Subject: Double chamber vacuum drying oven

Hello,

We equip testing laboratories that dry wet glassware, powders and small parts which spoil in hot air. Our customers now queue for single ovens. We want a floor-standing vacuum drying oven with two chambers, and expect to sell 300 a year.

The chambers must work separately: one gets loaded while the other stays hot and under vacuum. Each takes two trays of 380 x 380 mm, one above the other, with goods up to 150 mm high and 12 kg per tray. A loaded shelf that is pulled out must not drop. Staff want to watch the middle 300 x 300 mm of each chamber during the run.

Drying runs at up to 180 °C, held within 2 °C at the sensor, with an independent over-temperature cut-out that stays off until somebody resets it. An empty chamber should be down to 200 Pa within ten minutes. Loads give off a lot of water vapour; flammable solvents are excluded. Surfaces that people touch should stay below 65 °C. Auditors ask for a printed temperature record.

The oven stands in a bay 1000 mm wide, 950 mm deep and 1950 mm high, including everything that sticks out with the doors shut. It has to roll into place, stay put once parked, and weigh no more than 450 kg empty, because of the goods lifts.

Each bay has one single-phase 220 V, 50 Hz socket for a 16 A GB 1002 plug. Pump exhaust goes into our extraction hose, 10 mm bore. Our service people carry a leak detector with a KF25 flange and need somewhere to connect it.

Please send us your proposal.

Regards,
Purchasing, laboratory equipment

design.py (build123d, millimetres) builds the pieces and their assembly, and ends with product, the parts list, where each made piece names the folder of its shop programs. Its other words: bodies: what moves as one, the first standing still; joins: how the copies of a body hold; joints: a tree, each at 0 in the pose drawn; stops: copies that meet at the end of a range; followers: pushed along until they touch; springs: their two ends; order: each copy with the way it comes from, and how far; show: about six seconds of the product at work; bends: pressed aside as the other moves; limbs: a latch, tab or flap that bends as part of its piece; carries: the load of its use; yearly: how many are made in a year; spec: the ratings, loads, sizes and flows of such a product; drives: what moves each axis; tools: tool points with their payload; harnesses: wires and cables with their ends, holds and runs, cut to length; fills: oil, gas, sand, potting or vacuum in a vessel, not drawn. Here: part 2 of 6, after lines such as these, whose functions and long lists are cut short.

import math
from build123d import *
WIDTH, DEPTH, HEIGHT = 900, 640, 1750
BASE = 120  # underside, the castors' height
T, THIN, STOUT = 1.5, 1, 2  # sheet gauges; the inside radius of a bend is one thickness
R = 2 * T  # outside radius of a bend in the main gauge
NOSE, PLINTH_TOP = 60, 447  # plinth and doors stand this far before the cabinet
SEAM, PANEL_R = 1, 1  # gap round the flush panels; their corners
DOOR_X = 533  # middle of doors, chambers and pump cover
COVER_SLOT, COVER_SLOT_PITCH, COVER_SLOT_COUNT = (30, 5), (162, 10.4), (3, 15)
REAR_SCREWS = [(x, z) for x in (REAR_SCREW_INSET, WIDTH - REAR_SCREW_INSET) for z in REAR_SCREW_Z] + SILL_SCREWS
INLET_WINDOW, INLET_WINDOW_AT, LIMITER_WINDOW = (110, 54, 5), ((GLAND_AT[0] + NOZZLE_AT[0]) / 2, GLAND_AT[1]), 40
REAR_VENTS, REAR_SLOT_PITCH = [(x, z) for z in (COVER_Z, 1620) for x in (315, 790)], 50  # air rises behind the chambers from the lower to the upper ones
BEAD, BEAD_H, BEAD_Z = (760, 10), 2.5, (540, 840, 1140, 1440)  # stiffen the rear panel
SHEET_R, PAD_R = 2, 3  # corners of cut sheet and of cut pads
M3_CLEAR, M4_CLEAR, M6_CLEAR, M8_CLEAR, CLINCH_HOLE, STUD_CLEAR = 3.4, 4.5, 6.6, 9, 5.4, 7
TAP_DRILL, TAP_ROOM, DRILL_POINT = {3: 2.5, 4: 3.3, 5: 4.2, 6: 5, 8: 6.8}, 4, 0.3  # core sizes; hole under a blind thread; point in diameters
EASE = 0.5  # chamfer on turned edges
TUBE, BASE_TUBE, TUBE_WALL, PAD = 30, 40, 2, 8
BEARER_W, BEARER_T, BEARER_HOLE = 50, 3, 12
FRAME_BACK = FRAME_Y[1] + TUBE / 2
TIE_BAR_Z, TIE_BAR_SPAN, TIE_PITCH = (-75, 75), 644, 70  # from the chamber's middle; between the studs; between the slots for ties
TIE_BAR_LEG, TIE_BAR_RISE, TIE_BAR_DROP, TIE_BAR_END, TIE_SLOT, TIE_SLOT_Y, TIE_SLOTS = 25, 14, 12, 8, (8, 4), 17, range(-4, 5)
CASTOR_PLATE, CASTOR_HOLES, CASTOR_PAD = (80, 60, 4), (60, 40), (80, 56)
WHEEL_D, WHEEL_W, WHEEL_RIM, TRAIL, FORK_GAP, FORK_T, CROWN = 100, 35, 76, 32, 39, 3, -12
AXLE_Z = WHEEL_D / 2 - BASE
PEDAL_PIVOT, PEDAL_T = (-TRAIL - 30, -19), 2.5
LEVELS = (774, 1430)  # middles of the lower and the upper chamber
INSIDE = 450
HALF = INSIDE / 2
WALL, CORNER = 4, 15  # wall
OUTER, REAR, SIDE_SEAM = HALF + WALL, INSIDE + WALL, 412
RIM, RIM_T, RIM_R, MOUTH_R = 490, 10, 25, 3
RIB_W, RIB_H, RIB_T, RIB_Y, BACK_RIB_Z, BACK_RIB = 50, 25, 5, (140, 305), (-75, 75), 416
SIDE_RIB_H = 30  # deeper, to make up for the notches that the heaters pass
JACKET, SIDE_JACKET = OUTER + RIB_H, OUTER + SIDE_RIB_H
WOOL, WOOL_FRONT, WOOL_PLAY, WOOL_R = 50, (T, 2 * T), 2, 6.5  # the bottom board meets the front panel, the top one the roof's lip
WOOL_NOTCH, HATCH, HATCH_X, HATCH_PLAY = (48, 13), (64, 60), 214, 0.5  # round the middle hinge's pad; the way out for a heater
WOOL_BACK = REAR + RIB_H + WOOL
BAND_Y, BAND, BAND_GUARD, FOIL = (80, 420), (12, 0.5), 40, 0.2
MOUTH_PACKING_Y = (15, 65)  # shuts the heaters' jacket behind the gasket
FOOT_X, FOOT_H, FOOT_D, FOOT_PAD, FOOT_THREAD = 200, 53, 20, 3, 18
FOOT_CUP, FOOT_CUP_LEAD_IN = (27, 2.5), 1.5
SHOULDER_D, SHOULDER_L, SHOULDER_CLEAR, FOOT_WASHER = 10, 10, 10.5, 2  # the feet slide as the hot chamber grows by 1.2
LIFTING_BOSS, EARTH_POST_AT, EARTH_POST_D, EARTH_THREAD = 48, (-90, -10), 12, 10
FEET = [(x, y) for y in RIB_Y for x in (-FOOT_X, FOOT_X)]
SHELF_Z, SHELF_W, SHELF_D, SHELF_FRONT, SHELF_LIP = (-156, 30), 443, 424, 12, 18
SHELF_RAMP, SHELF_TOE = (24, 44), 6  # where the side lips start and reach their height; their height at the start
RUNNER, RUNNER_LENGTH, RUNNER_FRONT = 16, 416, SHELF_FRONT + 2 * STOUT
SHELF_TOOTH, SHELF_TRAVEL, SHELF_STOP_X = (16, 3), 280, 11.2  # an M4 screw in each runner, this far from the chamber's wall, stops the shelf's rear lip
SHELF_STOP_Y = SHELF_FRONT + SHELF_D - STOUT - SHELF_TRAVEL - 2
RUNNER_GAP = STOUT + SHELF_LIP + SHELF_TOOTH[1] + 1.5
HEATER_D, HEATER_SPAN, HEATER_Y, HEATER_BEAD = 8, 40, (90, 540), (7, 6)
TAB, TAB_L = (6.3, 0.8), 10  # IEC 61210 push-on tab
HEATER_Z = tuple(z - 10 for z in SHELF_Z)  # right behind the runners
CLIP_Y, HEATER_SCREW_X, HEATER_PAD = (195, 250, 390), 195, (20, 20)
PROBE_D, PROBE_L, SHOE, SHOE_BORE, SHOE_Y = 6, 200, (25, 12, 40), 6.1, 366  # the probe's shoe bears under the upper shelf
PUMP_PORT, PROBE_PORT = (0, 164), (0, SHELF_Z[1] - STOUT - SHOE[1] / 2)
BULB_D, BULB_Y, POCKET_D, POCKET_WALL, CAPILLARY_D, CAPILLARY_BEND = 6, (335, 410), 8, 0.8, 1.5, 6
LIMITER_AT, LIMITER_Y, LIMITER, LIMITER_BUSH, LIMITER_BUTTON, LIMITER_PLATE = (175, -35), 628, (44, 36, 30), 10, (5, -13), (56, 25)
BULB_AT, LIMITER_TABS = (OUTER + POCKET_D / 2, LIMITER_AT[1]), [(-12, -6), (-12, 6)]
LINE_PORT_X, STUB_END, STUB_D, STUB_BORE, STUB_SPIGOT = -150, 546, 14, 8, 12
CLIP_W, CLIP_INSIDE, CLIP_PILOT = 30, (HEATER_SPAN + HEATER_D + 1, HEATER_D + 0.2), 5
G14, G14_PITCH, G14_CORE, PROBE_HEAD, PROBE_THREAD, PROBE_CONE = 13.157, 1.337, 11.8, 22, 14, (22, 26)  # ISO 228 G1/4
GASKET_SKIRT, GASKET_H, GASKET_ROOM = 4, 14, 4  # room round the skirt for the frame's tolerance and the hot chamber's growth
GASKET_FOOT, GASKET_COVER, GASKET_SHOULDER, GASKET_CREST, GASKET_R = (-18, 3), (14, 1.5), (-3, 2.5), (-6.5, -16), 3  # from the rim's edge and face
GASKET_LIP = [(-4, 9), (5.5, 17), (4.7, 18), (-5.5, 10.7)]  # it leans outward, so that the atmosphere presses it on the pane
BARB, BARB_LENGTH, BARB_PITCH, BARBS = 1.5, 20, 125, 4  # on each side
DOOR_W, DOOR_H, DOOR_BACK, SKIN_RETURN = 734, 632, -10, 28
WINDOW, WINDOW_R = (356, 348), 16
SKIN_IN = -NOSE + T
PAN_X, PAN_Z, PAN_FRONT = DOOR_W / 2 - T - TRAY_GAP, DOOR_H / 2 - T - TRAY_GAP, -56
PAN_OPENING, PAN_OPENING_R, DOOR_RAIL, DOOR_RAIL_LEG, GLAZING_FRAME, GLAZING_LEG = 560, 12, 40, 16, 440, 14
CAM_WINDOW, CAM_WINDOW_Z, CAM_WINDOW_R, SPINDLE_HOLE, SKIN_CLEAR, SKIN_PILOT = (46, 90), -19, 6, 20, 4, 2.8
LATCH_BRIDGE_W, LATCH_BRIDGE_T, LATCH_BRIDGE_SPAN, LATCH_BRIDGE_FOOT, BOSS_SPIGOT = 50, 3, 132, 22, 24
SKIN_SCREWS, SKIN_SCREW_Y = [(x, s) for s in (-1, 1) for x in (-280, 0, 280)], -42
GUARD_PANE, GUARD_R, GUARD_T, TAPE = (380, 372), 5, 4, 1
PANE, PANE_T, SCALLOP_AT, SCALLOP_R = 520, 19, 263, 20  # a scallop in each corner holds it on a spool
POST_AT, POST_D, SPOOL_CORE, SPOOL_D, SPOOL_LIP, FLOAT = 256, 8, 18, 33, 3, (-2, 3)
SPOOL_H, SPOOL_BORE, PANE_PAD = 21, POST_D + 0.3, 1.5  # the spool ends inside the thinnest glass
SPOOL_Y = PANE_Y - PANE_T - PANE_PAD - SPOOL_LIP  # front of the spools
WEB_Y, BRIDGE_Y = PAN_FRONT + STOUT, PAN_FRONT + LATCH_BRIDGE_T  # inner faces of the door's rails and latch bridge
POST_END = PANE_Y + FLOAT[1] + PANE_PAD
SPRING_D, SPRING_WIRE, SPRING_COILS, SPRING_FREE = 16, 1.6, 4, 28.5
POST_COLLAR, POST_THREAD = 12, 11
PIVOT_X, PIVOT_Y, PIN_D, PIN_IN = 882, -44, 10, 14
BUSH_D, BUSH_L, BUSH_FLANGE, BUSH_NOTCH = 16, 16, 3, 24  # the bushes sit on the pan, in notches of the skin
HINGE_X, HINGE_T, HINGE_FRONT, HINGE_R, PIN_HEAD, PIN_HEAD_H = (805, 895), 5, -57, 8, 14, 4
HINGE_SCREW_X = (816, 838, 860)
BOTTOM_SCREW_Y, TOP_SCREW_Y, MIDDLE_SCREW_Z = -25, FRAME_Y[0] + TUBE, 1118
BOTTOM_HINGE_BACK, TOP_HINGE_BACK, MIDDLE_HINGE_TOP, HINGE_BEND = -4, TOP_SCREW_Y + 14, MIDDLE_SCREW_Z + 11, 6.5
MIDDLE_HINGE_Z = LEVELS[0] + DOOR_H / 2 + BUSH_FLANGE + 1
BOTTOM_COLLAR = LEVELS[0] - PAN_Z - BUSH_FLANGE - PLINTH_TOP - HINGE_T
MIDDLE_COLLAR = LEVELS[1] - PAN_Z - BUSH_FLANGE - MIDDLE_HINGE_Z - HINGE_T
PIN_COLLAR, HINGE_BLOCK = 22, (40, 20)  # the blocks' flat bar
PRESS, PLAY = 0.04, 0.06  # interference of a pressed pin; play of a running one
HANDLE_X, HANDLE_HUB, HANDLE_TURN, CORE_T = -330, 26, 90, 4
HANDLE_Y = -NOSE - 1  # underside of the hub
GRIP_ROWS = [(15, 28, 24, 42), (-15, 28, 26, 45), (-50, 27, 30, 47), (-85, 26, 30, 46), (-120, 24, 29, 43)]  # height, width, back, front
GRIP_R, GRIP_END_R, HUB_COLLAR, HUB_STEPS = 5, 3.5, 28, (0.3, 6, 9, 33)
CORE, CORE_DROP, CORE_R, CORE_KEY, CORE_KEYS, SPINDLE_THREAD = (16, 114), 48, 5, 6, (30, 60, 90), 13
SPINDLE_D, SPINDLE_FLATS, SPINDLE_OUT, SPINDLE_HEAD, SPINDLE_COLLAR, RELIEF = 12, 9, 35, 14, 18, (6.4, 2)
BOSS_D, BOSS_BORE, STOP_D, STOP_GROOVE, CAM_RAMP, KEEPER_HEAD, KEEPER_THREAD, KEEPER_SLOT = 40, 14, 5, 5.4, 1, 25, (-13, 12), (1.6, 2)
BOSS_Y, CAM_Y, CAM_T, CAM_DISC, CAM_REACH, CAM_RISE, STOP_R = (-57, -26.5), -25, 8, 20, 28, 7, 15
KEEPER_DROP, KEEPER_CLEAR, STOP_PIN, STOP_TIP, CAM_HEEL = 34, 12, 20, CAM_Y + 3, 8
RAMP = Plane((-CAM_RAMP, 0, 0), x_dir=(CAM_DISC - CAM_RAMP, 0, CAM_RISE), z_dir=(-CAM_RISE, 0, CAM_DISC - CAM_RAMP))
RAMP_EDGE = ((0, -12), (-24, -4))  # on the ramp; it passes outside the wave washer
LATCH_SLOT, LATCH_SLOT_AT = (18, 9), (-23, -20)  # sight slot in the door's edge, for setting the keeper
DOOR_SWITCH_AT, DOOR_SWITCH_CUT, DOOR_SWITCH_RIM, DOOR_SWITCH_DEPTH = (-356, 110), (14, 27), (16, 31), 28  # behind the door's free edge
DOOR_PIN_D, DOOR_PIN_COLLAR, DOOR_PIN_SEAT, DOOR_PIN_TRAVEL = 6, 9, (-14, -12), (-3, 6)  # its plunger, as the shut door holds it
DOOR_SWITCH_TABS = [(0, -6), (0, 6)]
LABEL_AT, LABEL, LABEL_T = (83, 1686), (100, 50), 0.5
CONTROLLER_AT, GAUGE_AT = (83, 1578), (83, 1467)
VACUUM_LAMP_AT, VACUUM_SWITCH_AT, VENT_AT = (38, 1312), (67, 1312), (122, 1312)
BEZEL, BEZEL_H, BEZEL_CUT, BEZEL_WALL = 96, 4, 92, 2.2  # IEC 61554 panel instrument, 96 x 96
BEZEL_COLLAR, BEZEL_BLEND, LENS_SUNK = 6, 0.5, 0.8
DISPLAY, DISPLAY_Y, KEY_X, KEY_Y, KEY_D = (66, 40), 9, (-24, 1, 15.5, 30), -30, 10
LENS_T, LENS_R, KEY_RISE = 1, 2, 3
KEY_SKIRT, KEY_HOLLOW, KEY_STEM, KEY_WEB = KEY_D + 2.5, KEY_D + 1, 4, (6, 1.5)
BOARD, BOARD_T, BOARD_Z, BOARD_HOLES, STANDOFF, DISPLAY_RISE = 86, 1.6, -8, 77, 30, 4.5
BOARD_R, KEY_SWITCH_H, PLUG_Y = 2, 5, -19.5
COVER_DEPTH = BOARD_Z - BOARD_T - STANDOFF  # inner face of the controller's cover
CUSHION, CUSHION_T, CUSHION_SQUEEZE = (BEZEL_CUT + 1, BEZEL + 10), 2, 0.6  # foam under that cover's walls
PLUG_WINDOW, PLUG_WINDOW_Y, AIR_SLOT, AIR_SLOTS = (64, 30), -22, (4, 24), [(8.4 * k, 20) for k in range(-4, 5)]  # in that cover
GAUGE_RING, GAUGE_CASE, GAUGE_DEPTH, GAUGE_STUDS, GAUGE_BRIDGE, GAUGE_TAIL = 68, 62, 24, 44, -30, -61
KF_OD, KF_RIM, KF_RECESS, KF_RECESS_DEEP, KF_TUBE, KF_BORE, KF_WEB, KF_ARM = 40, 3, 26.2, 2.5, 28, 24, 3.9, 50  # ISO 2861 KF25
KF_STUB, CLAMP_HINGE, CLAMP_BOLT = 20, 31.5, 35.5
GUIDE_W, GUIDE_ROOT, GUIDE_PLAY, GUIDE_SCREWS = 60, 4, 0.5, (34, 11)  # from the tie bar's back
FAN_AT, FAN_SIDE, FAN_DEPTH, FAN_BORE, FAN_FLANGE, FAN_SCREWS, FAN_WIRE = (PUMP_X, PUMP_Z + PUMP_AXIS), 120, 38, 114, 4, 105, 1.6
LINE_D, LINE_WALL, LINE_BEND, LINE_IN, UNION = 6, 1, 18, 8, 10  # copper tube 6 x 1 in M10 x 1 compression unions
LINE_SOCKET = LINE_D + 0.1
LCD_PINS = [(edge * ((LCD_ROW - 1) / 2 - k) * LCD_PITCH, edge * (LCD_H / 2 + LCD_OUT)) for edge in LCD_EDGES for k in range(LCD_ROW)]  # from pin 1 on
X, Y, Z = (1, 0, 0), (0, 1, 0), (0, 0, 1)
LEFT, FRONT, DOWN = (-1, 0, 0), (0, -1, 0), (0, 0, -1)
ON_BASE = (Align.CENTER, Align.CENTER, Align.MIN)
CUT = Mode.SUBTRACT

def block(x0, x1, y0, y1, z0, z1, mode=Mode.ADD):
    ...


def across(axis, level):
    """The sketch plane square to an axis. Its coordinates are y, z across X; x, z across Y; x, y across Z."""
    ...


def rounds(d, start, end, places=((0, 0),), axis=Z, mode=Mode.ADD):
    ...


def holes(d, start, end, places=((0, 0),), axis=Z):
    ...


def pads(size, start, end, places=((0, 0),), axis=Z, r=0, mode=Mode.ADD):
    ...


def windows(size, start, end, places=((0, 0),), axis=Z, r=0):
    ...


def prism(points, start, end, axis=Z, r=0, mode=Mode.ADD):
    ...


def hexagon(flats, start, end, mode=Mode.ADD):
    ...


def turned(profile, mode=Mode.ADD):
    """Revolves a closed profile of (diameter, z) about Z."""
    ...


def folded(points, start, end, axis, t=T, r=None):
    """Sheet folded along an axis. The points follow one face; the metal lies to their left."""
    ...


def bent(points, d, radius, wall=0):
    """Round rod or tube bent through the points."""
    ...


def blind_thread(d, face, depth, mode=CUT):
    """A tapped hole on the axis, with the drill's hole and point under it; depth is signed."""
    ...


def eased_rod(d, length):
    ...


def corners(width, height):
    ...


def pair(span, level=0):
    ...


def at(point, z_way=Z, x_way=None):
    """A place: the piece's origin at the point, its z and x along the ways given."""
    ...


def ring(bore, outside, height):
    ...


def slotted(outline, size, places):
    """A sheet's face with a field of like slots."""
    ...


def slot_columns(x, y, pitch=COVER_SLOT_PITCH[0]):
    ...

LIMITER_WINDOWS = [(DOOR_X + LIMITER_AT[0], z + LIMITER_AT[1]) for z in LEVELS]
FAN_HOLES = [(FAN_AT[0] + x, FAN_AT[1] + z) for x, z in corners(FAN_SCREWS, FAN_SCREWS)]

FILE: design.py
def make_rear_panel():
    """Its x and y are the cabinet's x and z; the beads stand inward."""
    with BuildPart() as panel:
        with BuildSketch(mode=Mode.PRIVATE) as outline:
            with Locations((WIDTH / 2, (BASE + HEIGHT) / 2)):
                RectangleRounded(WIDTH - 2 * R, HEIGHT - BASE - 2 * R, R)
            with Locations(*REAR_SCREWS, *FAN_HOLES):
                Circle(M4_CLEAR / 2, mode=CUT)
            with Locations(INLET_WINDOW_AT):
                RectangleRounded(*INLET_WINDOW, mode=CUT)  # round gland and exhaust nozzle
            with Locations(FAN_AT):
                Circle(FAN_BORE / 2, mode=CUT)
            with Locations(*LIMITER_WINDOWS):
                Circle(LIMITER_WINDOW / 2, mode=CUT)  # to set and reset the limit thermostats
        extrude(slotted(outline.sketch, COVER_SLOT, [p for middle in REAR_VENTS for p in slot_columns(*middle, REAR_SLOT_PITCH)]), THIN, dir=Z, clean=False)
        for level, mode in ((THIN, Mode.ADD), (0, CUT)):
            with BuildSketch(Plane.XY.offset(level)):
                with Locations(*[(WIDTH / 2, z) for z in BEAD_Z]):
                    SlotOverall(BEAD[0] + 2 * BEAD_H, BEAD[1] + 2 * BEAD_H)
            extrude(amount=BEAD_H, taper=45, mode=mode)
    return panel.part


def make_name_plate():
    with BuildPart() as plate:
        pads(LABEL, 0, LABEL_T, r=SHEET_R)
    return plate.part


# ================================================================ Castors (origin: top of the plate; the wheel trails to -y)
def make_castor_plate():
    thick = CASTOR_PLATE[2]
    with BuildPart() as plate:
        pads(CASTOR_PLATE[:2], -thick, 0, r=7)
        holes(M8_CLEAR, -thick, 0, corners(*CASTOR_HOLES))
        under = CROWN - FORK_T - 0.1
        turned([(0, -thick), (42, -thick), (52, -7.5), (12, -7.5), (12, under), (18, under), (12, under - 3), (0, under - 3)])  # race and king pin
    return plate.part


def make_castor_fork(braked=False):
    side = FORK_GAP / 2 + FORK_T
    with BuildPart() as fork:
        folded([(side, -BASE), (side, CROWN), (-side, CROWN), (-side, -BASE)], -WHEEL_D, WHEEL_D, Y, FORK_T, 4)
        with BuildSketch(Plane.YZ):
            with Locations((-TRAIL, AXLE_Z)):
                Circle(13)
            Polygon((-28, CROWN), (-28, CROWN - 6), (-TRAIL - 12, AXLE_Z + 5), (-TRAIL + 9, AXLE_Z - 9), (14, -42), (28, CROWN - 10), (28, CROWN), align=None)
            if braked:
                Polygon((-28, CROWN), (PEDAL_PIVOT[0] - 6, CROWN), (PEDAL_PIVOT[0] - 6, PEDAL_PIVOT[1] - 5), (-TRAIL - 12, AXLE_Z + 5), (-28, AXLE_Z + 5), align=None)
        extrude(amount=WHEEL_D, both=True, mode=Mode.INTERSECT)
        turned([(0, CROWN), (56, CROWN), (52, -7.6), (0, -7.6)])  # lower race
        holes(12.2, -20, 0)
        rounds(10, -side, side, [(-TRAIL, AXLE_Z)], X)
        for way in (-1, 1):  # the axle's head and nut
            with BuildSketch(Plane.YZ.offset(way * side)):
                with Locations((-TRAIL, AXLE_Z)):
                    RegularPolygon(7, 6, major_radius=False)
            extrude(amount=way * 6)
        if braked:
            rounds(4, -side, side, [PEDAL_PIVOT], X)
    return fork.part


def make_brake_fork():
    return make_castor_fork(braked=True)


def make_castor_wheel():
    hub, web, rim = FORK_GAP / 2 - 0.2, 7, WHEEL_W / 2 - 1
    with BuildPart() as wheel:
        half = [(10.2, hub), (24, hub), (28, web), (WHEEL_RIM - 14, web), (WHEEL_RIM - 8, rim), (WHEEL_RIM, rim)]
        turned([(d, -z) for d, z in half] + half[::-1])
    return wheel.part


def make_castor_tyre():
    with BuildPart() as tyre:
        Cylinder(WHEEL_D / 2, WHEEL_W)
        fillet(tyre.edges().filter_by(GeomType.CIRCLE), 9)
        Hole(WHEEL_RIM / 2)
    return tyre.part


def make_brake_pedal():
    """Origin on its pivot."""
    half = FORK_GAP / 2 - 0.2
    with BuildPart() as pedal:
        folded([(-50, 5), (-34, -3), (-10, 0), (8, 0)], -half, half, X, PEDAL_T, 6)
        prism([(-half, 20), (-half, -25), (-14, -50), (14, -50), (half, -25), (half, 20)], -20, 20, r=4, mode=Mode.INTERSECT)
        rounds(7, -half, half, axis=X)
        holes(4.1, -half, half, axis=X)
    return pedal.part


# ================================================================ Chambers
GAUGE_PORT, VENT_LINE_PORT = (LINE_PORT_X, GAUGE_AT[1] - LEVELS[1]), (LINE_PORT_X, VENT_AT[1] - LEVELS[1])


def make_chamber_wrap():
    """The back wall with both round corners; the sides are butt-welded to it."""
    with BuildPart() as wrap:
        folded([(OUTER, SIDE_SEAM), (OUTER, REAR), (-OUTER, REAR), (-OUTER, SIDE_SEAM)], -HALF, HALF, Z, WALL, CORNER)
        holes(KF_TUBE + 0.2, INSIDE, REAR, [PUMP_PORT], Y)
        holes(STUB_SPIGOT + 0.2, INSIDE, REAR, [GAUGE_PORT, VENT_LINE_PORT, PROBE_PORT], Y)
    return wrap.part


def make_chamber_side():
    with BuildPart() as side:
        block(RIM_T, SIDE_SEAM, -HALF, HALF, 0, WALL)
    return side.part


def make_chamber_plate():
    with BuildPart() as plate:
        block(-OUTER, OUTER, RIM_T, REAR, 0, WALL)
        fillet(plate.edges().filter_by(Axis.Z).group_by(Axis.Y)[-1], CORNER + WALL)
    return plate.part


def make_chamber_rim():
    with BuildPart() as rim:
        pads((RIM, RIM), 0, RIM_T, r=RIM_R)
        windows((INSIDE, INSIDE), 0, RIM_T, r=MOUTH_R)
    return rim.part


def rib(length, height=RIB_H, notches=()):
    """A channel along y with its legs on z = 0"""
    with BuildPart() as channel:
        folded([(RIB_W / 2, 0), (RIB_W / 2, height), (-RIB_W / 2, height), (-RIB_W / 2, 0)], -length / 2, length / 2, Y, RIB_T)
        if notches:
            windows((HEATER_SPAN + HEATER_D + 2, 2 * HEATER_D + 1), -RIB_W, RIB_W, [(y, 0) for y in notches], X, RIB_T)
    return channel.part


def make_side_rib():
    return rib(2 * OUTER, SIDE_RIB_H, HEATER_Z)  # the heaters slide through the notches


def make_cross_rib():
    return rib(2 * SIDE_JACKET)


def make_back_rib():
    return rib(BACK_RIB)


def make_runner():
    """A channel: the shelf slides on z = 0, and the upper flange keeps it from tipping"""
    top = RUNNER_GAP + STOUT
    with BuildPart() as runner:
        folded([(RUNNER, top), (0, top), (0, -STOUT), (RUNNER, -STOUT)], -RUNNER_LENGTH / 2, RUNNER_LENGTH / 2, Y, STOUT)
        holes(M4_CLEAR, top - STOUT, top, [(SHELF_STOP_X, way * (RUNNER_FRONT + RUNNER_LENGTH / 2 - SHELF_STOP_Y)) for way in (-1, 1)])  # for the stop screw, on either side of the chamber
    return runner.part


def make_shelf():
    """Origin: middle of the front edge, on the top face. Its teeth keep it from tipping, and its rear lip stops on the runners' screws."""
    half, bend, (start, full), top = SHELF_W / 2, 2 * STOUT, SHELF_RAMP, SHELF_LIP + SHELF_TOOTH[1]
    tooth = SHELF_D - bend - SHELF_TOOTH[0]
    with BuildPart() as shelf:
        folded([(-half, top), (-half, -STOUT), (half, -STOUT), (half, top)], start, SHELF_D - bend, Y, STOUT)
        prism([(start, SHELF_TOE), (full, SHELF_LIP), (tooth, SHELF_LIP), (tooth, top), (start, top)], -half, half, X, mode=CUT)
        folded([(STOUT, -SHELF_LIP), (STOUT, -STOUT), (SHELF_D, -STOUT), (SHELF_D, SHELF_LIP)], bend - half, half - bend, X, STOUT)
    return shelf.part


def make_chamber_foot():
    with BuildPart() as foot:
        eased_rod(FOOT_D, FOOT_H)
        blind_thread(8, 0, FOOT_THREAD)
    return foot.part


def make_lifting_boss():
    """Origin at its top. It takes an M8 eye bolt while the chamber is hoisted onto the stacker"""
    with BuildPart() as boss:
        eased_rod(FOOT_D, LIFTING_BOSS)
        blind_thread(8, 0, FOOT_THREAD)
    return boss.part


def make_earth_post():
    """Origin at its outer end. It brings the chamber's earth point out through the insulation"""
    with BuildPart() as post:
        eased_rod(EARTH_POST_D, STUB_END - REAR)
        blind_thread(4, 0, EARTH_THREAD)
    return post.part


def make_foot_pad():
    """A cup on the foot's end: the chamber slides on it, and it keeps the heat from the frame"""
    (outside, rim), lead, bore = FOOT_CUP, FOOT_CUP_LEAD_IN, FOOT_D - 2 * PRESS
    with BuildPart() as pad:
        turned([(SHOULDER_CLEAR, 0), (outside - 2 * lead, 0), (outside, lead), (outside, FOOT_PAD + rim), (bore, FOOT_PAD + rim), (bore, FOOT_PAD), (SHOULDER_CLEAR, FOOT_PAD)])
    return pad.part


def make_foot_spring():
    return ring(SHOULDER_CLEAR, 21, SHOULDER_L - FOOT_PAD - BEARER_T - FOOT_WASHER)  # a wave washer, drawn as the room it fills


def make_pump_stub():
    return ring(KF_BORE, KF_TUBE, STUB_END - KF_STUB - INSIDE)


STUB_L = STUB_END - INSIDE
STUB_ROOT = [(STUB_D, STUB_L - WALL), (STUB_SPIGOT, STUB_L - WALL), (STUB_SPIGOT, STUB_L), (STUB_BORE, STUB_L)]  # the spigot ends flush with the wall's inside
UNION_L, UNION_MOUTH, UNION_CONE, UNION_THROAT = 12, 8, 2.5, 22


def make_line_stub():
    """Origin at its outer end: M10 x 1 union for 6 mm tube"""
    throat = LINE_D - 2 * LINE_WALL
    with BuildPart() as stub:
        turned([(UNION_MOUTH, 0), (UNION - 1.2, 0), (UNION, 0.6), (UNION, UNION_L), (STUB_D - 2 * EASE, UNION_L), (STUB_D, UNION_L + EASE), *STUB_ROOT, (STUB_BORE, UNION_THROAT),
                (throat, UNION_THROAT - DRILL_POINT * (STUB_BORE - throat)), (throat, LINE_IN), (LINE_SOCKET, LINE_IN), (LINE_SOCKET, UNION_CONE)])
    return stub.part


def make_probe_stub():
    """Origin at its outer end: G1/4 port"""
    floor = PROBE_THREAD + TAP_ROOM
    with BuildPart() as stub:
        turned([(G14, 0), (PROBE_HEAD - 2 * EASE, 0), (PROBE_HEAD, EASE), (PROBE_HEAD, PROBE_CONE[0]), (STUB_D, PROBE_CONE[1]), *STUB_ROOT,
                (STUB_BORE, floor + DRILL_POINT * (G14_CORE - STUB_BORE)), (G14_CORE, floor), (G14_CORE, PROBE_THREAD), (G14, PROBE_THREAD)])
    return stub.part


def make_heater():
    """A hairpin in the XY plane, its bend toward -y; its cold ends reach out through the insulation"""
    half, (front, end), screw = HEATER_SPAN / 2, HEATER_Y, HEATER_SCREW_X - OUTER - HEATER_D / 2
    with BuildPart() as heater:
        bent([(-half, end, 0), (-half, front, 0), (half, front, 0), (half, end, 0)], HEATER_D, half - 2)
        block(-half - 8, half + 8, REAR + PAD, REAR + PAD + T, screw - 10, 7)  # the flange fixes this end; the bend is free to grow
        holes(M4_CLEAR, REAR + PAD, REAR + PAD + T, [(0, screw)], Y)
    return heater.part


def make_heater_beads():
    with BuildPart() as beads:
        rounds(HEATER_BEAD[0], HEATER_Y[1], HEATER_Y[1] + HEATER_BEAD[1], pair(HEATER_SPAN), Y)
    return beads.part


def make_heater_tabs():
    root = HEATER_Y[1] + HEATER_BEAD[1]
    with BuildPart() as tabs:
        pads(TAB, root, root + TAB_L, pair(HEATER_SPAN), Y)
    return tabs.part


def make_heater_clip():
    """The heater slides through it from behind"""
    half, rise = CLIP_INSIDE[0] / 2, CLIP_INSIDE[1]
    with BuildPart() as clip:
        folded([(-half, 0), (-half, rise), (half, rise), (half, 0)], -CLIP_W / 2, CLIP_W / 2, X)
        holes(CLIP_PILOT, rise, rise + T)
    return clip.part


def make_heater_pad():
    with BuildPart() as pad:
        pads(HEATER_PAD, -PAD, 0, r=PAD_R)
        holes(4, -PAD, 0)  # M4
    return pad.part


def make_bulb_pocket():
    return ring(POCKET_D - 2 * POCKET_WALL, POCKET_D, BULB_Y[1] - BULB_Y[0])


BRACKET_Z = TIE_BAR_Z[0] + TIE_BAR_RISE - T  # under the lower tie bar's flange


def make_thermostat_bracket():
    """Origin under the tie bar's flange, on its back. Its upright shields the window in the rear panel"""
    (width, rise), (button, aside), face, axis = LIMITER_PLATE, LIMITER_BUTTON, LIMITER_Y - FRAME_BACK, LIMITER_AT[1] - BRACKET_Z
    with BuildPart() as bracket:
        folded([(GUIDE_ROOT, -STOUT), (face + STOUT, -STOUT), (face + STOUT, axis + rise)], -width / 2, width / 2, X, STOUT)
        fillet(bracket.edges().filter_by(Axis.Z).group_by(Axis.Y)[0] + bracket.edges().filter_by(Axis.Y).group_by(Axis.Z)[-1], PAD_R)
        holes(CLINCH_HOLE, -STOUT, 0, pair(*GUIDE_SCREWS))
        holes(LIMITER_BUSH + 0.3, face, face + STOUT, [(0, axis)], Y)
        holes(button + 0.5, face, face + STOUT, [(aside, axis)], Y)
    return bracket.part


def make_probe():
    with BuildPart() as probe:
        turned([(0, -PROBE_L), (PROBE_D, -PROBE_L), (PROBE_D, -12), (G14, -12), (G14, 0), (7.5, 0), (7.5, 45), (0, 45)])
        hexagon(17, 0, 7)
    return probe.part


def make_probe_shoe():
    """Brings the shelf's temperature to the probe. It is set 1 high, so that the probe's stem presses it under the shelf"""
    half = SHOE[2] / 2
    with BuildPart() as shoe:
        pads(SHOE[:2], -half, half)
        holes(SHOE_BORE, -half, half)
        holes(3, 0, SHOE[0] / 2, axis=X)  # M3
    return shoe.part


# The insulation is fibre board of the bio-soluble silicate grade, cased in foil
def make_side_insulation():
    with BuildPart() as board:
        pads((WOOL_BACK - T, 2 * JACKET), 0, WOOL)
    return board.part


def level_board(front, bosses):
    with BuildPart() as board:
        block(-SIDE_JACKET - WOOL, SIDE_JACKET + WOOL, front, WOOL_BACK, 0, WOOL)
        holes(FOOT_D + WOOL_PLAY, 0, WOOL, bosses)
    return board.part


def make_top_insulation():
    return level_board(WOOL_FRONT[1], [(0, y) for y in RIB_Y])


def make_bottom_insulation():
    with BuildPart() as board:
        add(level_board(WOOL_FRONT[0], FEET))
        windows([2 * size for size in WOOL_NOTCH], 0, WOOL, pair(2 * (SIDE_JACKET + WOOL)), r=WOOL_R)
    return board.part


def make_back_insulation():
    with BuildPart() as board:
        pads((2 * SIDE_JACKET, 2 * JACKET), 0, WOOL)
        holes(KF_OD + WOOL_PLAY, 0, WOOL, [PUMP_PORT])
        holes(PROBE_HEAD + WOOL_PLAY, 0, WOOL, [PROBE_PORT])
        holes(STUB_D + WOOL_PLAY, 0, WOOL, [GAUGE_PORT, VENT_LINE_PORT, EARTH_POST_AT, BULB_AT])
        windows(HATCH, 0, WOOL, [p for z in HEATER_Z for p in pair(2 * HATCH_X, z)], r=WOOL_R)
    return board.part


PLUG_HOLES = [(OUTER + HEATER_D / 2 - HATCH_X, z) for z, _ in pair(HEATER_SPAN)]


def make_hatch_plug():
    """Slides over a heater's cold ends and keeps the draught out of the jacket."""
    with BuildPart() as plug:
        pads([size - HATCH_PLAY for size in HATCH], 0, WOOL, r=WOOL_R)
        holes(HEATER_D + 2 * HATCH_PLAY, 0, WOOL, PLUG_HOLES)
    return plug.part


def make_port_packing():
    return ring(KF_TUBE, KF_OD + WOOL_PLAY, KF_OD + WOOL_PLAY)  # six turns of rope


def make_mouth_packing(length, thickness):
    """Lies on a wall behind the rim, and keeps the heaters' glow from the gasket and the front panel."""
    with BuildPart() as packing:
        block(-length / 2, length / 2, *MOUTH_PACKING_Y, OUTER, OUTER + thickness)
    return packing.part


LAGGED = (2 * (SIDE_JACKET + WOOL), 2 * (JACKET + WOOL))  # over the boards


def make_foil_casing():
    """Shuts in the boards' dust and holds the hatch plugs; its laps are not drawn"""
    (width, height), back = LAGGED, WOOL_BACK + FOIL
    legs = [(x, level + z) for level in HEATER_Z for x, z in corners(2 * OUTER + HEATER_D, HEATER_SPAN)]
    with BuildPart() as foil:
        pads((width + 2 * FOIL, height + 2 * FOIL), WOOL_FRONT[1], back, axis=Y)
        windows(LAGGED, 0, WOOL_BACK, axis=Y)
        holes(FOOT_D + WOOL_PLAY, 0, height, [(0, y) for y in RIB_Y])
        holes(FOOT_D + WOOL_PLAY, -height, 0, FEET)
        windows([2 * size for size in WOOL_NOTCH], -height, -JACKET, pair(width))
        for d, places in ((KF_TUBE, [PUMP_PORT]), (PROBE_HEAD, [PROBE_PORT]), (STUB_D, [GAUGE_PORT, VENT_LINE_PORT, EARTH_POST_AT]), (HEATER_D, legs), (BULB_D, [BULB_AT])):
            holes(d + WOOL_PLAY, WOOL_BACK, back, places, Y)
    return foil.part


def make_insulation_band():
    """A strap over four edge protectors."""
    (wide, thick), (width, height) = BAND, [size + 2 * FOIL for size in LAGGED]
    with BuildPart() as band:
        pads((width + 4 * thick, height + 4 * thick), -wide / 2, wide / 2, r=thick)
        windows((width + 2 * thick, height + 2 * thick), -wide / 2, wide / 2)
        pads((BAND_GUARD, BAND_GUARD), -BAND_GUARD / 2, BAND_GUARD / 2, corners(width + 2 * thick - BAND_GUARD, height + 2 * thick - BAND_GUARD))
        windows((width, height), -BAND_GUARD / 2, BAND_GUARD / 2)
        block(-10, 10, height / 2, height / 2 + 2, -8, 8)  # crimped seal
    return band.part


def make_gasket():
    """One ring, drawn free: a soft lip and a bead for the pane, a skirt with barbs that hook behind the rim, a cover over the front panel's edge."""
    edge, skirt = RIM / 2, RIM_T + 3
    with BuildPart() as barb:
        prism([(0, -RIM_T), (-BARB, -RIM_T), (0, -skirt)], -BARB_LENGTH / 2, BARB_LENGTH / 2, Y)
    with BuildPart() as gasket:
        with BuildSketch(mode=Mode.PRIVATE) as rim:
            RectangleRounded(RIM, RIM, RIM_R)
        with BuildSketch(Plane.XZ) as section:
            with Locations((edge, 0)):
                Polygon((GASKET_FOOT[0], 0), (0, 0), (0, -skirt), (GASKET_SKIRT, -skirt), (GASKET_SKIRT, 0), (GASKET_COVER[0], 0), GASKET_COVER, GASKET_SHOULDER,
                        *GASKET_LIP, *[(x, GASKET_H) for x in GASKET_CREST], GASKET_FOOT, align=None)
            fillet(section.vertices().filter_by_position(Axis.Y, GASKET_H - 0.1, GASKET_H + 0.1), GASKET_R)
        sweep(section.sketch, rim.sketch.face().outer_wire())
        with PolarLocations(edge, 4):
            with GridLocations(0, BARB_PITCH, 1, BARBS):
                add(barb.part)
    return gasket.part


# ================================================================ Doors
def edge_holes(screw):
    holes(screw, -DOOR_H, DOOR_H, [(x, SKIN_SCREW_Y) for x, _ in SKIN_SCREWS[:3]])


def make_door_skin():
    x, z, edge = DOOR_W / 2, DOOR_H / 2, SKIN_RETURN - NOSE
    with BuildPart() as skin:
        folded([(-x, edge), (-x, -NOSE), (x, -NOSE), (x, edge)], R - z, z - R, Z)
        folded([(edge, z), (-NOSE, z), (-NOSE, -z), (edge, -z)], R - x, x - R, X)
        pads((T, DOOR_H), R + SEAM - NOSE, edge, pair(DOOR_W - T), Y)  # ears close the corners
        windows(WINDOW, -NOSE, SKIN_IN, axis=Y, r=WINDOW_R)
        holes(SPINDLE_HOLE, -NOSE, SKIN_IN, [(HANDLE_X, 0)], Y)  # for the spindle
        edge_holes(SKIN_CLEAR)
        windows((BUSH_NOTCH, 2 * BUSH_NOTCH), -DOOR_H, DOOR_H, [(PIVOT_X - DOOR_X, PIVOT_Y + BUSH_NOTCH / 2)], r=BUSH_NOTCH / 2 - 1)
    return skin.part


def make_door_pan():
    with BuildPart() as pan:
        folded([(PAN_X, PAN_FRONT), (PAN_X, DOOR_BACK), (-PAN_X, DOOR_BACK), (-PAN_X, PAN_FRONT)], R - PAN_Z, PAN_Z - R, Z)
        folded([(PAN_FRONT, -PAN_Z), (DOOR_BACK, -PAN_Z), (DOOR_BACK, PAN_Z), (PAN_FRONT, PAN_Z)], R - PAN_X, PAN_X - R, X)
        pads((T, 2 * PAN_Z), PAN_FRONT, DOOR_BACK - R - SEAM, pair(2 * PAN_X - T), Y)  # ears close the corners
        windows((PAN_OPENING, PAN_OPENING), DOOR_BACK - T, DOOR_BACK, axis=Y, r=PAN_OPENING_R)
        windows(CAM_WINDOW, DOOR_BACK - T, DOOR_BACK, [(HANDLE_X, CAM_WINDOW_Z)], Y, CAM_WINDOW_R)  # for cam and keeper
        windows(LATCH_SLOT[::-1], -PAN_X, T - PAN_X, [LATCH_SLOT_AT], X, 4)
        edge_holes(SKIN_PILOT)
        holes(BUSH_D + 0.5, -DOOR_H, DOOR_H, [(PIVOT_X - DOOR_X, PIVOT_Y)])
    return pan.part


def make_door_rail():
    half = DOOR_RAIL / 2
    with BuildPart() as rail:
        folded([(DOOR_RAIL_LEG, half), (-STOUT, half), (-STOUT, -half), (DOOR_RAIL_LEG, -half)], T - PAN_X, PAN_X - T, X, STOUT)
        holes(POST_D + 0.3, -STOUT, 0, pair(2 * POST_AT), Y)
    return rail.part


def make_hinge_block():
    """Origin on the pivot. It fills the pan's corner and is welded along both flanges, so that the upright one takes the door's weight edgewise."""
    (depth, height), half, front = HINGE_BLOCK, DOOR_X + PAN_X - T - PIVOT_X, PAN_FRONT - PIVOT_Y
    with BuildPart() as lug:
        block(-half, half, front, front + depth, 0, height)
        holes(BUSH_D, 0, height)
        chamfer(lug.edges().filter_by(GeomType.CIRCLE).sort_by(Axis.Z)[0], EASE)
    return lug.part


def make_latch_bridge():
    foot, half = DOOR_BACK - T - LATCH_BRIDGE_T, LATCH_BRIDGE_SPAN / 2
    toe = half + LATCH_BRIDGE_FOOT
    with BuildPart() as bridge:
        folded([(foot, toe), (foot, half), (PAN_FRONT, half), (PAN_FRONT, -half), (foot, -half), (foot, -toe)], -LATCH_BRIDGE_W / 2, LATCH_BRIDGE_W / 2, X, LATCH_BRIDGE_T)
        holes(BOSS_SPIGOT + 0.4, PAN_FRONT, BRIDGE_Y, axis=Y)
    return bridge.part


def make_latch_boss():
    """Origin at its shoulder on the bridge, z toward the chamber"""
    front, end, floor = BOSS_Y[0] - BRIDGE_Y, BOSS_Y[1] - BRIDGE_Y, STOP_TIP - STOP_PIN - BRIDGE_Y
    with BuildPart() as boss:
        turned([(BOSS_BORE, front), (BOSS_SPIGOT, front), (BOSS_SPIGOT, 0), (BOSS_D, 0), (BOSS_D, end), (BOSS_BORE, end)])
        rims = boss.edges().filter_by(GeomType.CIRCLE).group_by(Axis.Z)
        chamfer(rims[0] + rims[-1], EASE)
        holes(STOP_D, floor, end, [(0, -STOP_R)])
        with Locations(at((0, -STOP_R, floor), DOWN)):
            Cone(STOP_D / 2, 0, DRILL_POINT * STOP_D, align=ON_BASE, mode=CUT)
    return boss.part


SPINDLE_CAM = HANDLE_Y - CAM_Y
SPINDLE_SEAT = SPINDLE_CAM - CAM_T + 0.2  # short of the cam's back, so that the nut clamps the cam


def make_spindle():
    """Origin under the handle's hub, z toward the user; M8 at the inner end"""
    thrust, shank, seat, (neck, relief) = HANDLE_Y - BOSS_Y[0] + 1, SPINDLE_D - PLAY, SPINDLE_SEAT, RELIEF
    tip = seat - SPINDLE_THREAD
    with BuildPart() as spindle:
        turned([(0, tip), (neck, tip), (8, tip + 0.8), (8, seat - relief), (neck, seat - relief), (neck, seat), (shank - 2 * EASE, seat), (shank, seat + EASE), (shank, thrust),
                (SPINDLE_COLLAR, thrust), (SPINDLE_COLLAR, 0), (SPINDLE_HEAD + 2 * EASE, 0), (SPINDLE_HEAD, EASE), (SPINDLE_HEAD, SPINDLE_OUT), (0, SPINDLE_OUT)])
        windows((4, SPINDLE_HEAD), seat, SPINDLE_CAM, pair(SPINDLE_FLATS + 4))
    return spindle.part


def make_handle_core():
    with BuildPart() as core:
        pads(CORE, 0, CORE_T, [(0, -CORE_DROP)], r=CORE_R)
        holes(CORE_KEY, 0, CORE_T, [(0, -drop) for drop in CORE_KEYS])  # the moulding keys through them
    return core.part


def handle_body():
    """Crowned in front, behind and at both ends, so that it draws from a mould that parts on x = 0."""
    top, tip = GRIP_ROWS[0][0], GRIP_ROWS[-1][0]
    with BuildPart() as body:
        for height, width, back, front in GRIP_ROWS:
            with BuildSketch(across(Y, height)) as section:
                add(crowned(width, back, front))
                fillet(section.vertices(), GRIP_R)
        loft()
        with BuildSketch():
            add(crowned(HANDLE_HUB + 4, tip + 0.1, top - 0.1))
        extrude(amount=2 * SPINDLE_OUT, mode=Mode.INTERSECT)
        ends = body.faces().sort_by(Axis.Y)
        fillet(ends[0].edges() + ends[-1].edges(), GRIP_END_R)
        turned([(0, 0), (SPINDLE_COLLAR, 0), *zip((HUB_COLLAR, HUB_COLLAR, HANDLE_HUB, HANDLE_HUB), HUB_STEPS), (0, HUB_STEPS[-1])])
    return body.part


def crowned(width, low, high, crown=1):
    half = width / 2
    with BuildSketch(mode=Mode.PRIVATE) as outline:
        with BuildLine():
            below = ThreePointArc((-half, low + crown), (0, low), (half, low + crown))
            above = ThreePointArc((half, high - crown), (0, high), (-half, high - crown))
            Line(below @ 1, above @ 0)
            Line(above @ 1, below @ 0)
        make_face()
    return outline.sketch


def make_handle():
    """Moulded over spindle and core."""
    with BuildPart() as handle:
        add(handle_body())
        add(make_spindle(), mode=CUT)
        with Locations((0, 0, SPINDLE_OUT)):
            add(make_handle_core(), mode=CUT)
    return handle.part

def make_cam():
    """z = 0 is the face that bears under the keeper's head; the ramp leads as the handle comes down"""
    with BuildPart() as cam:
        with BuildSketch() as outline:
            Circle(CAM_REACH)
            Polygon((-CAM_DISC, 0), (-CAM_DISC, -KEEPER_DROP), (CAM_HEEL, -KEEPER_DROP), (CAM_HEEL, 0), align=None, mode=Mode.INTERSECT)
            Circle(CAM_DISC)
            fillet(outline.vertices().filter_by(lambda v: v.Y < -CAM_DISC / 2), PAD_R)
        extrude(amount=-CAM_T)
        with BuildSketch():
            with BuildLine(mode=Mode.PRIVATE) as track:
                CenterArc((0, 0), STOP_R, 90 - HANDLE_TURN + 0.7, HANDLE_TURN - 1.4)
            SlotArc(track.line.edge(), STOP_GROOVE)  # its ends stop on the pin
        extrude(amount=CAM_Y - STOP_TIP - 0.3, mode=CUT)
        with BuildSketch():
            Circle(SPINDLE_D / 2 + 0.05)
            Rectangle(SPINDLE_FLATS + 0.1, 20, mode=Mode.INTERSECT)
        extrude(amount=-CAM_T, mode=CUT)
        with BuildSketch(RAMP):
            Polygon(*RAMP_EDGE, *[(x, -KEEPER_DROP) for x, _ in RAMP_EDGE[::-1]], align=None)
        extrude(amount=CAM_T, mode=CUT)
    return cam.part


def make_keeper():
    """Origin on the cabinet's front; it screws in or out on M8 to set the closing force"""
    tip, head, top = KEEPER_THREAD[0], -CAM_Y, CAM_T - CAM_Y
    with BuildPart() as keeper:
        turned([(0, tip), (6.4, tip), (8, tip + 0.8), (8, head), (KEEPER_HEAD - 3, head), (KEEPER_HEAD, head + 1.5), (KEEPER_HEAD, top - 1.5), (KEEPER_HEAD - 3, top), (0, top)])
        windows((KEEPER_HEAD + 2, KEEPER_SLOT[0]), top - KEEPER_SLOT[1], top)
    return keeper.part


def make_door_switch():
    """Origin on the cabinet's front, z toward the door"""
    end = DOOR_SWITCH_CUT[1] / 2
    with BuildPart() as housing:
        pads(DOOR_SWITCH_RIM, 0, T, r=1)
        pads([size - 0.3 for size in DOOR_SWITCH_CUT], -DOOR_SWITCH_DEPTH, 0)
        for way in (-1, 1):  # snap wedges
            prism([(way * (end - 0.2), -T), (way * (end + 0.6), -T), (way * (end - 0.2), -11)], -4, 4, X)
        holes(DOOR_PIN_D + 0.2, DOOR_PIN_SEAT[0], T)
        holes(DOOR_PIN_COLLAR + 0.2, *[face + travel for face, travel in zip(DOOR_PIN_SEAT, DOOR_PIN_TRAVEL)])
        pads(TAB[::-1], -DOOR_SWITCH_DEPTH - TAB_L, -DOOR_SWITCH_DEPTH, DOOR_SWITCH_TABS)
    return housing.part


def make_door_plunger():
    with BuildPart() as plunger:
        rounds(DOOR_PIN_COLLAR, *DOOR_PIN_SEAT)
        rounds(DOOR_PIN_D, DOOR_PIN_SEAT[1], -DOOR_BACK)
        fillet(plunger.edges().group_by(Axis.Z)[-1], 1.5)
    return plunger.part


def make_pane_post():
    """Origin on the rail's web"""
    shoulder, end = SPOOL_Y + FLOAT[0] - WEB_Y, POST_END - WEB_Y
    with BuildPart() as post:
        turned([(0, -STOUT), (POST_D, -STOUT), (POST_D, 0), (POST_COLLAR, 0), (POST_COLLAR, shoulder - EASE), (POST_COLLAR - 2 * EASE, shoulder), (POST_D, shoulder),
                (POST_D, end - 0.3), (POST_D - 0.6, end), (0, end)])
        blind_thread(5, end, -POST_THREAD)
    return post.part


def make_pane_spool():
    """The pane lies on its one flange, so the spring takes up the glass's 18 to 20. Its bore is wide, so that the pane can tilt"""
    with BuildPart() as spool:
        turned([(SPOOL_BORE, 1), (SPOOL_BORE + 2, 0), (SPOOL_D, 0), (SPOOL_D, SPOOL_LIP), (SPOOL_CORE, SPOOL_LIP), (SPOOL_CORE, SPOOL_H - 2), (SPOOL_CORE - 3, SPOOL_H), (SPOOL_BORE, SPOOL_H)])
    return spool.part


def make_pane_pad():
    return ring(SPOOL_CORE, SPOOL_D, PANE_PAD)  # on both sides of the glass


def make_post_washer():
    return ring(5.3, SPOOL_D, STOUT)  # keeps the pane in the open door


def make_pane_spring():
    return ring(SPRING_D - 2 * SPRING_WIRE, SPRING_D, SPOOL_Y - WEB_Y)  # drawn as the room its coils fill


def make_sealing_pane():
    with BuildPart() as pane:
        pads((PANE, PANE), 0, PANE_T)
        holes(2 * SCALLOP_R, 0, PANE_T, corners(2 * SCALLOP_AT, 2 * SCALLOP_AT))
    return pane.part


def make_guard_pane():
    with BuildPart() as pane:
        pads(GUARD_PANE, 0, GUARD_T, r=GUARD_R)
    return pane.part


def make_glazing_tape():
    with BuildPart() as tape:
        pads(GUARD_PANE, 0, TAPE, r=GUARD_R)
        windows((WINDOW[0] + 2 * TAPE, WINDOW[1] + 2 * TAPE), 0, TAPE, r=WINDOW_R + TAPE)
    return tape.part


def make_glazing_frame():
    """Ties the door's rails together and backs the guard pane when the skin is screwed on"""
    face, half = SKIN_IN + GUARD_T + 2 * TAPE, POST_AT - DOOR_RAIL / 2
    with BuildPart() as frame:
        folded([(face + GLAZING_LEG, half), (face, half), (face, -half), (face + GLAZING_LEG, -half)], -GLAZING_FRAME / 2, GLAZING_FRAME / 2, X)
        windows((WINDOW[0] + 4, WINDOW[1] + 4), face, face + T, axis=Y, r=WINDOW_R + 2)
    return frame.part


# Hinge plates: origin on the pivot, on the plate's underside
def pin_seat():
    turned([(0, 0), (PIN_D, 0), (PIN_D, HINGE_T - EASE), (PIN_D + 2 * EASE, HINGE_T), (0, HINGE_T)], CUT)


def hinge_plate(back, screw_y):
    left, right, front = HINGE_X[0] - PIVOT_X, HINGE_X[1] - PIVOT_X, HINGE_FRONT - PIVOT_Y
    with BuildPart() as plate:
        prism([(left, front), (right, front), (right, back - PIVOT_Y), (left, back - PIVOT_Y)], 0, HINGE_T, r=HINGE_R)
        pin_seat()
        holes(M6_CLEAR, 0, HINGE_T, [(x - PIVOT_X, screw_y - PIVOT_Y) for x in HINGE_SCREW_X])
    return plate.part


def make_bottom_hinge():
    return hinge_plate(BOTTOM_HINGE_BACK, BOTTOM_SCREW_Y)


def make_top_hinge():
    return hinge_plate(TOP_HINGE_BACK, TOP_SCREW_Y)


def make_middle_hinge():
    screws = MIDDLE_SCREW_Z - MIDDLE_HINGE_Z
    with BuildPart() as angle:
        folded([(HINGE_FRONT - PIVOT_Y, 0), (-PIVOT_Y, 0), (-PIVOT_Y, MIDDLE_HINGE_TOP - MIDDLE_HINGE_Z)], HINGE_X[0] - PIVOT_X, HINGE_X[1] - PIVOT_X, X, HINGE_T, HINGE_BEND)
        fillet(angle.edges().filter_by(Axis.Z).group_by(Axis.Y)[0], HINGE_R)
        pin_seat()
        holes(M6_CLEAR, 0, -PIVOT_Y, [(x - PIVOT_X, screws) for x in HINGE_SCREW_X], Y)
    return angle.part


def journal(root, way):
    """The profile of a pin's running end, from its root to its tip."""
    d, tip = PIN_D - PLAY, root + way * PIN_IN
    return [(d, root), (d, tip - way), (d - 2, tip), (0, tip)]


def collar(height):
    """The profile of a pin from its seat in the plate to its upper tip; the door rests on the collar."""
    top, land = HINGE_T + height, PIN_COLLAR - 2 * EASE
    return [(PIN_D + PRESS, HINGE_T), (land, HINGE_T), (PIN_COLLAR, HINGE_T + EASE), (PIN_COLLAR, top - EASE), (land, top), *journal(top, 1)]


def make_bottom_pin():
    with BuildPart() as pin:
        turned([(0, 0), (PIN_D - 0.5, 0), (PIN_D + PRESS, 0.5), *collar(BOTTOM_COLLAR)])
    return pin.part


def make_middle_pin():
    with BuildPart() as pin:
        turned([*journal(-0.5, -1)[::-1], (PIN_D + PRESS, 0), *collar(MIDDLE_COLLAR)])
    return pin.part


def make_top_pin():
    with BuildPart() as pin:
        turned([*journal(-0.5, -1)[::-1], (PIN_D + PRESS, 0), (PIN_D + PRESS, HINGE_T), (PIN_HEAD, HINGE_T), (PIN_HEAD, HINGE_T + PIN_HEAD_H / 2), (PIN_D, HINGE_T + PIN_HEAD_H), (0, HINGE_T + PIN_HEAD_H)])
    return pin.part


def flanged_bush(bore, outside, length, flange, thick, lead_in=0):
    """Origin under the flange; the body goes to -z."""
    with BuildPart() as bush:
        turned([(bore, thick - length), (outside, thick - length), (outside, 0), (flange, 0), (flange, thick), (bore, thick)])
        if lead_in:
            chamfer(bush.edges().group_by(Axis.Z)[-1].filter_by(GeomType.CIRCLE).sort_by(SortBy.RADIUS)[0], lead_in)
    return bush.part


def make_hinge_bush():
    return flanged_bush(PIN_D, BUSH_D, BUSH_L, 22, BUSH_FLANGE, EASE)


def make_spindle_bush():
    return flanged_bush(SPINDLE_D, BOSS_BORE, 9, 20, 1, EASE)


# ================================================================ Instruments (origin: on the column's face, z toward the user, y up)
def make_controller_bezel():
    inner, collar, hollow, floor = BEZEL_H - BEZEL_WALL, BEZEL_CUT - 2 * BEZEL_BLEND, BOARD + 1.6, BEZEL_H - LENS_SUNK
    with BuildPart() as bezel:
        with BuildSketch():
            RectangleRounded(BEZEL, BEZEL, 2.5)
        extrude(amount=BEZEL_H, taper=2)
        with BuildSketch():
            RectangleRounded(collar, collar, 2.5)
        extrude(amount=-BEZEL_COLLAR, taper=1)
        fillet(bezel.faces().filter_by(Plane.XY).sort_by(Axis.Z)[1].inner_wires()[0].edges(), BEZEL_BLEND)
        windows([size + 2 * BEZEL_BLEND for size in DISPLAY], floor, BEZEL_H, [(0, DISPLAY_Y)], r=LENS_R + BEZEL_BLEND)
        fillet(bezel.faces().filter_by(Plane.XY).sort_by(Axis.Z)[-2].edges(), BEZEL_BLEND)
        with BuildSketch(Plane.XY.offset(-BEZEL_COLLAR)):
            RectangleRounded(hollow, hollow, 1)
        extrude(amount=BEZEL_COLLAR + inner, taper=1, mode=CUT)
        with Locations(*[(x, y, BOARD_Z) for x, y in corners(BOARD_HOLES, BOARD_HOLES)]):
            Cone(3.6, 3.8, inner - BOARD_Z, align=ON_BASE)
            fillet(bezel.edges().filter_by_position(Axis.Z, inner - 0.1, inner + 0.1).filter_by(Plane.XY), BEZEL_BLEND)
            Cone(2.02, 1.92, inner - BOARD_Z, align=ON_BASE, mode=CUT)  # for heat-set inserts
        fillet(bezel.edges(Select.LAST).group_by(Axis.Z)[-1], BEZEL_BLEND)
        windows((DISPLAY[0] - 4, DISPLAY[1] - 6), 0, BEZEL_H, [(0, DISPLAY_Y)], r=1)
        holes(KEY_D + 0.4, 0, BEZEL_H, [(x, KEY_Y) for x in KEY_X])
    return bezel.part


def make_display_lens():
    with BuildPart() as lens:
        pads(DISPLAY, 0, LENS_T, r=LENS_R)
    return lens.part


def make_keypad():
    """Origin on the board; each key is hollow over its tact switch."""
    keys, under = [(x, 0) for x in KEY_X], BEZEL_H - BEZEL_WALL - BOARD_Z
    with BuildPart() as keypad:
        block(KEY_X[0], KEY_X[-1], -KEY_WEB[0] / 2, KEY_WEB[0] / 2, 0, KEY_WEB[1])
        rounds(KEY_SKIRT, 0, under, keys)
        rounds(KEY_D, under, under + KEY_RISE, keys)
        fillet(keypad.edges().group_by(Axis.Z)[-1], 1)
        holes(KEY_HOLLOW, 0, under - 1, keys)  # a thin skirt lets the key give
        rounds(KEY_STEM, KEY_SWITCH_H + 0.3, under, keys)
    return keypad.part


def make_controller_board():
    with BuildPart() as board:
        pads((BOARD, BOARD), 0, BOARD_T, r=BOARD_R)
        holes(3.2, 0, BOARD_T, corners(BOARD_HOLES, BOARD_HOLES))
        holes(0.9, 0, BOARD_T, [(x, DISPLAY_Y + y) for x, y in LCD_PINS])
    return board.part


def make_controller_cover():
    """Origin on its inner face; its walls bear behind the column's face and draw the bezel on"""
    half, rise = BEZEL / 2 + 2, CUSHION_SQUEEZE - CUSHION_T - T - COVER_DEPTH
    with BuildPart() as cover:
        for axis in (X, Y):
            folded([(-half, rise), (-half, -THIN), (half, -THIN), (half, rise)], 2 * THIN - half, half - 2 * THIN, axis, THIN)
        holes(M3_CLEAR, -THIN, 0, corners(BOARD_HOLES, BOARD_HOLES))
        windows(PLUG_WINDOW, -THIN, 0, [(0, PLUG_WINDOW_Y)], r=4)
        windows(AIR_SLOT, -THIN, 0, AIR_SLOTS, r=1.5)  # the buzzer sounds through them too
    return cover.part


def make_cover_cushion():
    """Drawn free. It takes up the tolerance of the cover's folds"""
    inside, outside = CUSHION
    with BuildPart() as cushion:
        pads((outside, outside), 0, CUSHION_T, r=PAD_R)
        windows((inside, inside), 0, CUSHION_T, r=PANEL_R)
    return cushion.part


def make_board_standoff():
    with BuildPart() as standoff:
        with BuildSketch():
            RegularPolygon(5.5 / 2, 6, major_radius=False, rotation=30)
        extrude(amount=STANDOFF)
        turned([(0, -6), (2.4, -6), (3, -5.7), (3, -0.75), (2.35, -0.75), (2.35, 0), (0, 0)])
        holes(3, STANDOFF - 6, STANDOFF)
    return standoff.part


def make_bezel_insert():
    with BuildPart() as insert:  # M3
        turned([(3, -4), (4, -4), (4, 0), (3, 0)])
    return insert.part


def make_gauge_case():
    neck = -GAUGE_DEPTH - 8
    with BuildPart() as case:
        turned([(0, -GAUGE_DEPTH), (GAUGE_CASE - 3, -GAUGE_DEPTH), (GAUGE_CASE, 1.5 - GAUGE_DEPTH), (GAUGE_CASE, 0), (GAUGE_RING, 0), (GAUGE_RING, 2), (GAUGE_RING - 3, 4.5), (GAUGE_RING - 8, 5.5),
                (55, 5.5), (55, 5), (57, 5), (57, 3.5), (55, 3.5), (55, 0.8), (57, 0.8), (57, 0), (0, 0)])
        pads((14, 14), neck, -GAUGE_DEPTH)
        rounds(G14, neck - 11, neck)  # G1/4
        holes(3, neck - 11, -GAUGE_DEPTH)
        rounds(4, -GAUGE_DEPTH - 15, -GAUGE_DEPTH, pair(GAUGE_STUDS))
        rounds(1.5, 0, 2.5)  # the pointer's arbor
    return case.part
